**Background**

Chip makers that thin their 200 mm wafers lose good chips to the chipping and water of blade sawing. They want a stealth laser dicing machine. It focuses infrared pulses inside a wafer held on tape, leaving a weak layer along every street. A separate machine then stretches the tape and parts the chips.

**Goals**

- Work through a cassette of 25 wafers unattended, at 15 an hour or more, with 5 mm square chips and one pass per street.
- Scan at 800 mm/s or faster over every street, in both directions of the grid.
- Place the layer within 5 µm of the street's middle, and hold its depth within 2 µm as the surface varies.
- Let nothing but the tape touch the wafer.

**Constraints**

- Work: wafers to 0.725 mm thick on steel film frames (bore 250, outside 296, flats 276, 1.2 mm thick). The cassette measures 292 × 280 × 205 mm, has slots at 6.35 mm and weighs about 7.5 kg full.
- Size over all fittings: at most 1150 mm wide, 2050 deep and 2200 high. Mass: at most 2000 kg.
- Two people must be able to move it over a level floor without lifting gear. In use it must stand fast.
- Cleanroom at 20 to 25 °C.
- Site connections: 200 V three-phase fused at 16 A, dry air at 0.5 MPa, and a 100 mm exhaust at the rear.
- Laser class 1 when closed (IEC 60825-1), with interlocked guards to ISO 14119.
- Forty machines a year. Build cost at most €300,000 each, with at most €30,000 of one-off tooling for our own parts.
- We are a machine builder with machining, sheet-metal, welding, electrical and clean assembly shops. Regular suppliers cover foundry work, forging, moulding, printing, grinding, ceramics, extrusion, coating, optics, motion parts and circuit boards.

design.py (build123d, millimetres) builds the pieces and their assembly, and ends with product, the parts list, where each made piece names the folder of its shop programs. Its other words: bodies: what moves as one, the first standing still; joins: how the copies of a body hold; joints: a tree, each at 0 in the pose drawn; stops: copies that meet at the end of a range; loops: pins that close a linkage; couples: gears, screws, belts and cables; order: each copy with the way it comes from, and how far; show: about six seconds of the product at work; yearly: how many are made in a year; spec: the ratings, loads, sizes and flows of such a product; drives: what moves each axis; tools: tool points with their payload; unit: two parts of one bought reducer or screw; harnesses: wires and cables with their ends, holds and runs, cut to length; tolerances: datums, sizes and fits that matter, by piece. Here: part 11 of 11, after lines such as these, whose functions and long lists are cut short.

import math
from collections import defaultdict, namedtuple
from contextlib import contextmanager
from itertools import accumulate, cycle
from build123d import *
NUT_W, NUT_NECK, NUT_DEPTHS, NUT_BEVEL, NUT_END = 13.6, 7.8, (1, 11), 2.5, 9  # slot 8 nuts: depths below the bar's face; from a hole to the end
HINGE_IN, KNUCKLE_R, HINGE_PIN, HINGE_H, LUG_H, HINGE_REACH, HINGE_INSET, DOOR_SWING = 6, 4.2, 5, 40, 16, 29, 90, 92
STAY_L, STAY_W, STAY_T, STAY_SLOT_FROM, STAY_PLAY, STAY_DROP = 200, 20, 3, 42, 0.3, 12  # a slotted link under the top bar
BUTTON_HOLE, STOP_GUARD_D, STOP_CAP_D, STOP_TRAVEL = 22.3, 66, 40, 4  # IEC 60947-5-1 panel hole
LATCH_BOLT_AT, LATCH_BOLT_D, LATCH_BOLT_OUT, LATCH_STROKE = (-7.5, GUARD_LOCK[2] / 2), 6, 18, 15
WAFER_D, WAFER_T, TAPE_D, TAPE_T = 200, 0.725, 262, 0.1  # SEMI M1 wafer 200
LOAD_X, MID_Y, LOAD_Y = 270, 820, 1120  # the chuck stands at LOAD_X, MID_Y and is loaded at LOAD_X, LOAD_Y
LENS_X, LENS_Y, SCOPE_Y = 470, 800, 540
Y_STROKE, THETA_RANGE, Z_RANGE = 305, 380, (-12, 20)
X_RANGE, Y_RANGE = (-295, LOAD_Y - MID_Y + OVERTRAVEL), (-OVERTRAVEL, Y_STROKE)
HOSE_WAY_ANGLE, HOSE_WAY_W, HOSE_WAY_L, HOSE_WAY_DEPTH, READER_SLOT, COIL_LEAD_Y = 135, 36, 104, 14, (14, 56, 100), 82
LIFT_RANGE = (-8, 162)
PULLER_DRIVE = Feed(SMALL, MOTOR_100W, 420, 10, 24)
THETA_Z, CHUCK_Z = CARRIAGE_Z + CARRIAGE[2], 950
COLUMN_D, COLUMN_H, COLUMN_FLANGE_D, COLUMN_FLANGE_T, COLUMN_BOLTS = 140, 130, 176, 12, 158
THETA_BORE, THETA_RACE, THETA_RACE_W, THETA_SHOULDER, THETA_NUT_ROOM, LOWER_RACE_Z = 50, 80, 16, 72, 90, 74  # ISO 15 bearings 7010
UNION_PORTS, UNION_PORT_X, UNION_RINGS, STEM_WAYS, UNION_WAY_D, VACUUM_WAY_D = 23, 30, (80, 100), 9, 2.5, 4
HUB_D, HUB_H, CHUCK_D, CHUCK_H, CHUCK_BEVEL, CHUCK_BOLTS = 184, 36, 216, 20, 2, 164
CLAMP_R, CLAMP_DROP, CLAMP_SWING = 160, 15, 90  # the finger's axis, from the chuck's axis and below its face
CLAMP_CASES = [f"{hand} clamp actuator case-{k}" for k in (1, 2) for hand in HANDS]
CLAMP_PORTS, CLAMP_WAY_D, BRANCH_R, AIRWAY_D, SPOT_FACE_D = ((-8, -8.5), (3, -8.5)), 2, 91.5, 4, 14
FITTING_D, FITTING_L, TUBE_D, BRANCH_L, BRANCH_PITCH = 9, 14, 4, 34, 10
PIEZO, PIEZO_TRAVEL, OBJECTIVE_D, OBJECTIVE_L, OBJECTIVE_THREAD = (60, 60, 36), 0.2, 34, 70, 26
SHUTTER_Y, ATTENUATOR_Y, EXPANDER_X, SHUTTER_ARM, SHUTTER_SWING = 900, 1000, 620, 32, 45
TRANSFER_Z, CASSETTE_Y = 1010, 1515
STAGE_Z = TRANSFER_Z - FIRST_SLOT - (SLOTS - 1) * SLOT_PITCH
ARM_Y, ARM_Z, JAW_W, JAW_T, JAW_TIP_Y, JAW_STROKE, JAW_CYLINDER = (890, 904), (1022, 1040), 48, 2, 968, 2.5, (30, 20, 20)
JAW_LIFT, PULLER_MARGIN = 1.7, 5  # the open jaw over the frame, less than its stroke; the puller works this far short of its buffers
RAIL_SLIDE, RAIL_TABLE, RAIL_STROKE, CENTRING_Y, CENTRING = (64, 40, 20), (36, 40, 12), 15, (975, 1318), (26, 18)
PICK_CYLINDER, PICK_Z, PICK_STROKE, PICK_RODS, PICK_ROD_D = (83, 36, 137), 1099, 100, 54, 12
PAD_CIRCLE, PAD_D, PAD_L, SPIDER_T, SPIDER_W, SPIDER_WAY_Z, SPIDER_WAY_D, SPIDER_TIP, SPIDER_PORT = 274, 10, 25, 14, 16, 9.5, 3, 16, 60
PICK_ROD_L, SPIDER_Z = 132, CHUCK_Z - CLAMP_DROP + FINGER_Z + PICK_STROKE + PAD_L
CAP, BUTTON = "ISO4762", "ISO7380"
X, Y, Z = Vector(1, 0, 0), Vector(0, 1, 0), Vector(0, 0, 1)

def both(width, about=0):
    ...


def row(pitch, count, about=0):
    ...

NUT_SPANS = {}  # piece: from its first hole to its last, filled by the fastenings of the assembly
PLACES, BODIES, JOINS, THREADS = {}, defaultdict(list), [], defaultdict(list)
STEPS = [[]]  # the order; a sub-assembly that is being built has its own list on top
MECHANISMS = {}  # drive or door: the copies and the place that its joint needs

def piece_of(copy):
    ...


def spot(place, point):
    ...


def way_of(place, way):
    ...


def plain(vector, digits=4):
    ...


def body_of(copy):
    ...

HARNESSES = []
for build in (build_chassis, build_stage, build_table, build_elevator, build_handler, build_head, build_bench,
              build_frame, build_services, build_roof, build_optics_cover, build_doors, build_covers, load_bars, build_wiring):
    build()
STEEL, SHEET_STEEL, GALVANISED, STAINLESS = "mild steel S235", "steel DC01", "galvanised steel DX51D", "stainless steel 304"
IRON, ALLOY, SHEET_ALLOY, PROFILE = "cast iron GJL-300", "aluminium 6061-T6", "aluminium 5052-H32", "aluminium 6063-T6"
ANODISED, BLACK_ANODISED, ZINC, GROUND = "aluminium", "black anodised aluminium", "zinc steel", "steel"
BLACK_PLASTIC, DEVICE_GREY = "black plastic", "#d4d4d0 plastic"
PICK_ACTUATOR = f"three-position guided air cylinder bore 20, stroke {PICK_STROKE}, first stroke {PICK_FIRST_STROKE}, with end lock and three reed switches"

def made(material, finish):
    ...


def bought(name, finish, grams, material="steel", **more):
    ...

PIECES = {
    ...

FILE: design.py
    "Frame sensor": bought("polarised retro-reflective photoelectric sensor 24 V, spot 1.5, looking down", BLACK_PLASTIC, 20, "PBT-GF30"),
    "Sensor post": made(ALLOY, ANODISED),
    "Reflector": bought("self-adhesive microprism reflector 20 x 6", "white plastic", 0.1, "acrylic"),
    "Sensor box": bought("passive distribution box 5 x M8 for 24 V switches, with moulded lead", BLACK_PLASTIC, 85, "PBT-GF30"),
    "Pickup plate": made(ALLOY, ANODISED),
    "Pickup cylinder case": bought(PICK_ACTUATOR, "aluminium", 1000, "aluminium 6063-T6"),
    "Pickup cylinder rods": bought(PICK_ACTUATOR, GROUND, 480),
    "Pickup spider": made(ALLOY, ANODISED),
    "Port plug": bought("sealing plug M5", "chrome", 2, "brass C360"),
    "Suction cup": bought("suction cup 10 on a sprung holder M5, fed through its stud", "black rubber", 14, "rubber NBR"),
    "Suction union": bought("push-in reducing union 6 to 4 on a swivel stud M4", "white plastic", 8, "PBT-GF30"),
    "Handler cover": made(STAINLESS, STAINLESS),
    "Handler cover side": made(STAINLESS, STAINLESS),
    "Handler cover cheek": made(STAINLESS, STAINLESS),
    "Handler hatch": made(STAINLESS, STAINLESS),
    "Handler skirt": made(STAINLESS, STAINLESS),
    "Middle skirt": made(STAINLESS, STAINLESS),
    "Lower skirt": made(STAINLESS, STAINLESS),
    "Puller cover": made(STAINLESS, STAINLESS),
}
for piece, span in NUT_SPANS.items():
    PIECES[piece] = bought(f"{piece[0].lower()}{piece[1:]}, for slot 8, with spring ball", ZINC, round(0.75 * (span + 2 * NUT_END)))
for piece, data in PIECES.items():
    if "bought" not in data:
        data["folder"] = piece.lower().replace(" ", "_")
    elif piece in THREADS:
        data["threads"] = data.get("threads", []) + THREADS[piece]
for piece in sorted({piece_of(copy) for copy in PLACES} - set(PIECES)):
    kind, _, size = piece.split()
    PIECES[piece] = {"bought": f"{CAP if kind == 'Cap' else BUTTON} {size}", "finish": STAINLESS}


# ======== Motion

def joint(name, kind, on_body, moves, copy, way, travel=None, **more):
    """A joint at the origin of a copy, along or about one of that copy's own axes."""
    entry = {"name": name, "type": kind, "on": on_body, "moves": moves, "at": plain(PLACES[copy].position), "axis": plain(way_of(PLACES[copy], way))}
    return entry | ({"range": list(travel)} if travel else {}) | more


def ends(name, travel, first, last=None):
    return [{"joint": name, "at": at, "between": list(pair)} for at, pair in zip(travel, (first, last or first))]


def stay_loop(stay, pin):
    return {"type": "slot", "between": [body_of(stay), body_of(pin)], "at": plain(spot(PLACES[pin], Z * (STAY_DROP - STAY_T / 2))),
            "axis": plain(Z), "along": plain(way_of(PLACES[stay], X), 6)}


def screw_drive(name, feed, torque, speed, brake=False):
    """Thrust at 90% efficiency; the motor's peak is three times its rated torque."""
    thrust = round(0.9 * torque * 2000 * math.pi / MECHANISMS[feed]["lead"], -1)
    return {"joint": name, "by": MECHANISMS[feed]["motor"], "rated": thrust, "peak": 3 * thrust, "speed": speed, "brake": brake}


def air_drive(name, by, bore_d, speed, brake=False):
    force = math.floor(0.75 * AIR_MPA * math.pi * bore_d ** 2 / 4)  # on the rod's side
    return {"joint": name, "by": by, "rated": force, "peak": force, "speed": speed, "brake": brake}


def flow(of, bar, bore_d, inlet, outlet):
    """From a point in one copy's passage to one in another's, each as (copy, point) in its own coordinates."""
    return {"of": of, "bar": bar, "bore": bore_d, **{key: plain(spot(PLACES[copy], point)) for key, (copy, point) in (("in", inlet), ("out", outlet))}}


def flows():
    shut, vacuum, release = [("Rotary union body-1", (UNION_PORT_X - 2, y, -HOSE_WAY_DEPTH / 2)) for y in row(UNION_PORTS / 2, 3)]
    return [flow("vacuum", VACUUM_BAR, VACUUM_WAY_D - 1, vacuum, ("Chuck body-1", (0, 0, CHUCK_H / 2))),
            flow("vacuum", VACUUM_BAR, CLAMP_WAY_D - 0.5, ("Air fitting-1", (0, 0, FITTING_L - 2)), ("Suction cup-2", (0, 0, PAD_L / 2))),
            *[flow("air", 10 * AIR_MPA, CLAMP_WAY_D - 0.5, port, (f"Branch fitting-{k}", (BRANCH_PITCH / 2, 0, BRANCH_L - 2))) for k, port in ((1, shut), (2, release))]]


AIR_MPA, VACUUM_BAR = 0.5, -0.7
DOORS = ("service door", "rack door", "cassette door", "monitor door")
CLAMPS = {f"clamp {k}": [case, f"Clamp actuator shaft-{k}"] for k, case in enumerate(CLAMP_CASES, 1)}
RAILS = {name: [f"Rail cylinder case-{k}", f"Rail cylinder table-{k}"] for name, k in (("near rail", 1), ("far rail", 2))}
FEEDS = {"y": ("y axis", 1), "z": ("z axis", 1), "elevator": ("elevator", -1), "puller": ("puller", 1)}  # joint, and the screw's sense for it
JAW_UNIT, PICK_UNIT, PIEZO_UNIT = ["Jaw cylinder case-1", "Jaw cylinder rod-1"], ["Pickup cylinder case-1", "Pickup cylinder rods-1"], ["Piezo case-1", "Piezo carrier-1"]
LATCH_UNIT = ["Latch cylinder case-1", "Latch cylinder rod-1"]
REACH = PULLER_DRIVE.stroke - PULLER_MARGIN  # the jaws lie 6 over the frame's edge
DRAW = CASSETTE_Y - LOAD_Y  # a frame's way from its slot on to the centring rails
UNDER_LENS = {"x axis": LENS_Y - MID_Y, "y axis": LENS_X - LOAD_X}
SCAN = WAFER_D / 2 + 20
UNLOADING = {"x axis": LOAD_Y - MID_Y, **dict.fromkeys(CLAMPS, CLAMP_SWING), **dict.fromkeys(RAILS, RAIL_STROKE)}

product = {
    "name": "stealth laser dicing system",
    "yearly": 40,
    "pieces": PIECES,
    "bodies": dict(BODIES),
    "joins": JOINS,
    "joints": [
        joint("y axis", "slide", "frame", "saddle", "Saddle-1", X, Y_RANGE),
        joint("x axis", "slide", "saddle", "carriage", "Carriage-1", Y, X_RANGE),
        joint("theta", "hinge", "carriage", "table", "Table hub-1", Z, both(THETA_RANGE)),
        joint("z axis", "slide", "frame", "head", "Z slide-1", Y, Z_RANGE),
        joint("focus", "slide", "head", "lens", "Piezo carrier-1", Z, both(2 * PIEZO_TRAVEL)),
        joint("shutter", "hinge", "frame", "shutter", "Shutter blade-1", -Z, (0, SHUTTER_SWING)),
        joint("elevator", "slide", "frame", "elevator", "Elevator slide-1", Y, LIFT_RANGE),
        joint("puller", "slide", "frame", "puller", "Puller slide-1", X, (0, PULLER_DRIVE.stroke)),
        joint("jaw", "slide", "puller", "jaw", "Jaw cylinder rod-1", -Z, (0, JAW_STROKE)),
        joint("pickup", "slide", "frame", "pickup", "Pickup cylinder rods-1", -Z, (0, PICK_STROKE)),
        *[joint(name, "slide", "frame", name, unit[1], X, (0, RAIL_STROKE)) for name, unit in RAILS.items()],
        *[joint(name, "hinge", "table", name, unit[0], Y, (0, CLAMP_SWING)) for name, unit in CLAMPS.items()],
        *[joint(f"{feed} screw", "hinge", "frame", f"{feed} screw", MECHANISMS[feed]["screw"][0], Z) for feed in FEEDS],
        *[joint(name, "hinge", "frame", name, MECHANISMS[name]["hinge"], Z, (0, DOOR_SWING), lifts_off=name != "rack door", holds_by="hand") for name in DOORS],
        *[joint(f"{name} stay", "hinge", name, f"{name} stay", MECHANISMS[name]["open"][0], Z) for name in DOORS],
        joint("door latch", "slide", "frame", "door latch", LATCH_UNIT[1], Z, (0, LATCH_STROKE)),
        joint("side stop", "slide", "frame", "side stop", "Stop button-1", -Z, (0, STOP_TRAVEL), holds_by=["Stop button collar-1", "Stop button-1"]),
        joint("front stop", "slide", "monitor door", "front stop", "Stop button-2", -Z, (0, STOP_TRAVEL), holds_by=["Stop button collar-2", "Stop button-2"]),
        joint("main switch", "hinge", "frame", "main switch", "Isolator knob-1", Z, (0, 90), holds_by=["Isolator handle-1", "Isolator knob-1"]),
        joint("start key", "hinge", "monitor door", "start key", "Start key-1", -Z, (0, 90), holds_by=["Start key switch-1", "Start key-1"]),
        joint("chucked frame", "slide", "table", "chucked frame", "Film frame-1", Z, (0, PICK_STROKE), comes_out=True, after=UNLOADING, holds_by="load"),  # suction lifts it
        joint("next frame", "slide", "elevator", "next frame", "Film frame-2", Y, (0, DRAW), comes_out=True),
    ],
    "stops": [
        *ends("y axis", Y_RANGE, ("Saddle-1", "Y buffer-2"), ("Saddle-1", "Y buffer-1")),
        *ends("x axis", X_RANGE, ("Carriage-1", "X buffer-1"), ("Carriage-1", "Front X buffer-1")),
        *ends("z axis", Z_RANGE[::-1], *MECHANISMS["z"]["ends"]),
        *ends("elevator", LIFT_RANGE, *MECHANISMS["elevator"]["ends"]),
        *ends("puller", (PULLER_DRIVE.stroke, 0), *MECHANISMS["puller"]["ends"]),
        *[stop for name in DOORS for stop in ends(name, (0, DOOR_SWING), MECHANISMS[name]["shut"], MECHANISMS[name]["open"])],
    ],
    "loops": [stay_loop(*MECHANISMS[name]["open"]) for name in DOORS],
    "couples": [{"follows": f"{feed} screw", "drive": name, "ratio": sense * 360 / MECHANISMS[feed]["lead"], "between": MECHANISMS[feed]["screw"], "unit": True}
                for feed, (name, sense) in FEEDS.items()],
    # Supply: 200 V three-phase, 8 A, fused at 16 A, by the mains cable to the isolator and on through the line filter.
    # The two main contactors in series feed three 10 A breakers, each followed by two branch contactors in series: one branch for the
    # Z, puller and elevator drives, one for the theta, X and Y drives, and one for the laser driver (power loom, drive feeds).
    # The cable's earth core goes straight to the earth bar, and from there to the filter and on with each feed; wires bond both mounting plates, the frame and the base.
    # Ahead of the contactors, 5 A protectors feed the two 24 V 5 A supplies, the computer, the chiller and the filter fan.
    # The earth bar takes one conductor to a way; the frame's bond is a stud in the middle post.
    # Each motor, its brake and its encoder hang on their own drive: X and theta by the stage loom, Y by its loom, Z by the bench loom,
    # puller and elevator by the loader loom. The head loom joins piezo and height sensor to the focus controller.
    # The first 24 V supply feeds, by the cabinet loom and the signal terminals, the monitor (1.1 A, computer loom), the focus controller
    # (1.7 A, rear loom) and the two rear fans (0.3 A, rear and coil looms). The second feeds the logic unit (0.5 A) with the signal tower's
    # socket, the safety relay with the eight contactor coils (rear and coil looms), the relays of room lamp and guard lock (0.7 A, roof loom),
    # the interlock board with the shutter (0.7 A, bench loom), and the valve board with valves, ejector and sensors (0.4 A, stage and Y looms).
    # The first supply also feeds the holding brakes of elevator and Z (0.3 A each, brake feed), 3.7 A in all. A relay in each of their drives
    # passes it on to the motor plug while the servo is on, and drops it on an alarm, safe torque off or loss of power, so that the springs brake.
    # Stop buttons, door and cover switches reach the interlock board in two channels by the computer, roof and rear looms.
    # Stop buttons and cover switches drop the safety relay and with it all contactors; its reset passes the main contactors' mirror contacts.
    # The door loop runs through the safety relay's contacts and every door. Its two ends feed the safe-torque-off inputs of all six drives
    # (cabinet loom), two inputs of the logic unit, and two relays for the laser's release, the shutter and the loader's dump valve (stage loom).
    # The chiller's contact lies in the laser's release as well (rear loom). The ejectors keep their air, so that no frame is dropped.
    # Fuse terminals guard the thin cores: 1.6 A for logic unit, reed switches and the shutter's position sensor (bench loom), 1 A for the fans.
    # The X drive's position-compare outputs gate the laser driver and the focus controller by two coaxial cables (rear loom).
    # The cylinders' reed switches follow their tubes to the sensor box, whose lead goes to the logic unit in the stage loom.
    # The computer feeds cameras, their lamps and the attenuator (camera loom), and commands the drives and the logic unit by patch cables,
    # the laser driver and the focus controller by USB, and the valve board by the ribbon.
    "harnesses": HARNESSES,
    "drives": [
        screw_drive("y axis", "y", 1.27, 200),
        {"joint": "x axis", "by": ["X motor track-1", "X motor coil-1"], "rated": 180, "peak": 600, "speed": 1000, "brake": False},
        {"joint": "theta", "by": ["Table motor stator-1", "Table motor rotor-1"], "rated": 3, "peak": 9, "speed": 180, "brake": False},
        screw_drive("z axis", "z", 0.32, 50, True),
        screw_drive("elevator", "elevator", 0.32, 100, True),
        screw_drive("puller", "puller", 0.32, 400),
        {"joint": "focus", "by": PIEZO_UNIT, "rated": 20, "peak": 50, "speed": 10, "brake": False},
        {"joint": "shutter", "by": ["Shutter solenoid case-1", "Shutter solenoid shaft-1"], "rated": 0.02, "peak": 0.05, "speed": 1500, "brake": False},
        air_drive("jaw", JAW_UNIT, 8, 50),
        air_drive("door latch", LATCH_UNIT, 10, 100),
        air_drive("pickup", PICK_UNIT, 20, 200, True),
        *[air_drive(name, unit, 8, 100) for name, unit in RAILS.items()],
        *[{"joint": name, "by": unit, "rated": 0.12, "peak": 0.12, "speed": 300, "brake": False} for name, unit in CLAMPS.items()],
    ],
    "tools": [
        {"on": "Porous disc-1", "at": [LOAD_X, MID_Y, CHUCK_Z], "payload_kg": 0.3},
        {"on": "Cassette stage-1", "at": [LOAD_X, CASSETTE_Y, STAGE_Z], "payload_kg": 5.5},
        {"on": "Pickup spider-1", "at": [LOAD_X, LOAD_Y, SPIDER_Z], "payload_kg": 0.3},
    ],
    "order": STEPS[0],
    "tolerances": {
        "together": [["Base", "Portal"]],  # the dowels' holes are reamed once the portal is set square to the stage
        "Table spindle": {"features": [{"at": [THETA_BORE / 2, 0, COLUMN_H - THETA_RACE_W], "size": "js5", "ra": 0.4}]},
    },
    "show": [
        {"move": {"service door": 90, "cassette door": 90, "elevator": LIFT_RANGE[1]}, "seconds": 0.7},
        {"move": {**UNDER_LENS, "x axis": SCOPE_Y - MID_Y, "elevator": 0}, "seconds": 0.7},
        {"move": {"x axis": UNDER_LENS["x axis"] - SCAN, "z axis": -9, "shutter": SHUTTER_SWING, "puller": REACH}, "seconds": 0.6},
        {"move": {"jaw": JAW_LIFT, "focus": 0.1}, "seconds": 0.1},
        {"move": {"x axis": UNDER_LENS["x axis"] + SCAN, "puller": REACH - DRAW, "next frame": DRAW}, "seconds": 0.6},
        {"move": {"y axis": UNDER_LENS["y axis"] + 40}, "seconds": 0.2},
        {"move": {"x axis": UNDER_LENS["x axis"] - SCAN, "focus": -0.1}, "seconds": 0.4},
        {"move": {"theta": 90, "puller": REACH, "next frame": 0}, "seconds": 0.6},
        {"move": {"x axis": UNDER_LENS["x axis"] + SCAN, "focus": 0, "jaw": 0}, "seconds": 0.4},
        {"move": {"z axis": 0, "shutter": 0, "theta": 0, "y axis": 0, "puller": 0}, "seconds": 0.6},
        {"move": UNLOADING, "seconds": 0.4},
        {"move": {"pickup": PICK_STROKE}, "seconds": 0.4},
        {"move": {"pickup": 0, "chucked frame": PICK_STROKE}, "seconds": 0.5},
    ],
    "spec": {
        "grams": 1800000,
        "volts": 200, "watts": 2500, "bar": 10 * AIR_MPA, "wafer": WAFER_D, "range_c": [20, 25], "flows": flows(),
        "mates": [["Porous disc-1", "wafer chuck 200", [LOAD_X, MID_Y, CHUCK_Z], [0, 0, 1]], ["Cassette-1", "frame slots 200"], ["Film frame-1", "film frame 200"]],
    },
}
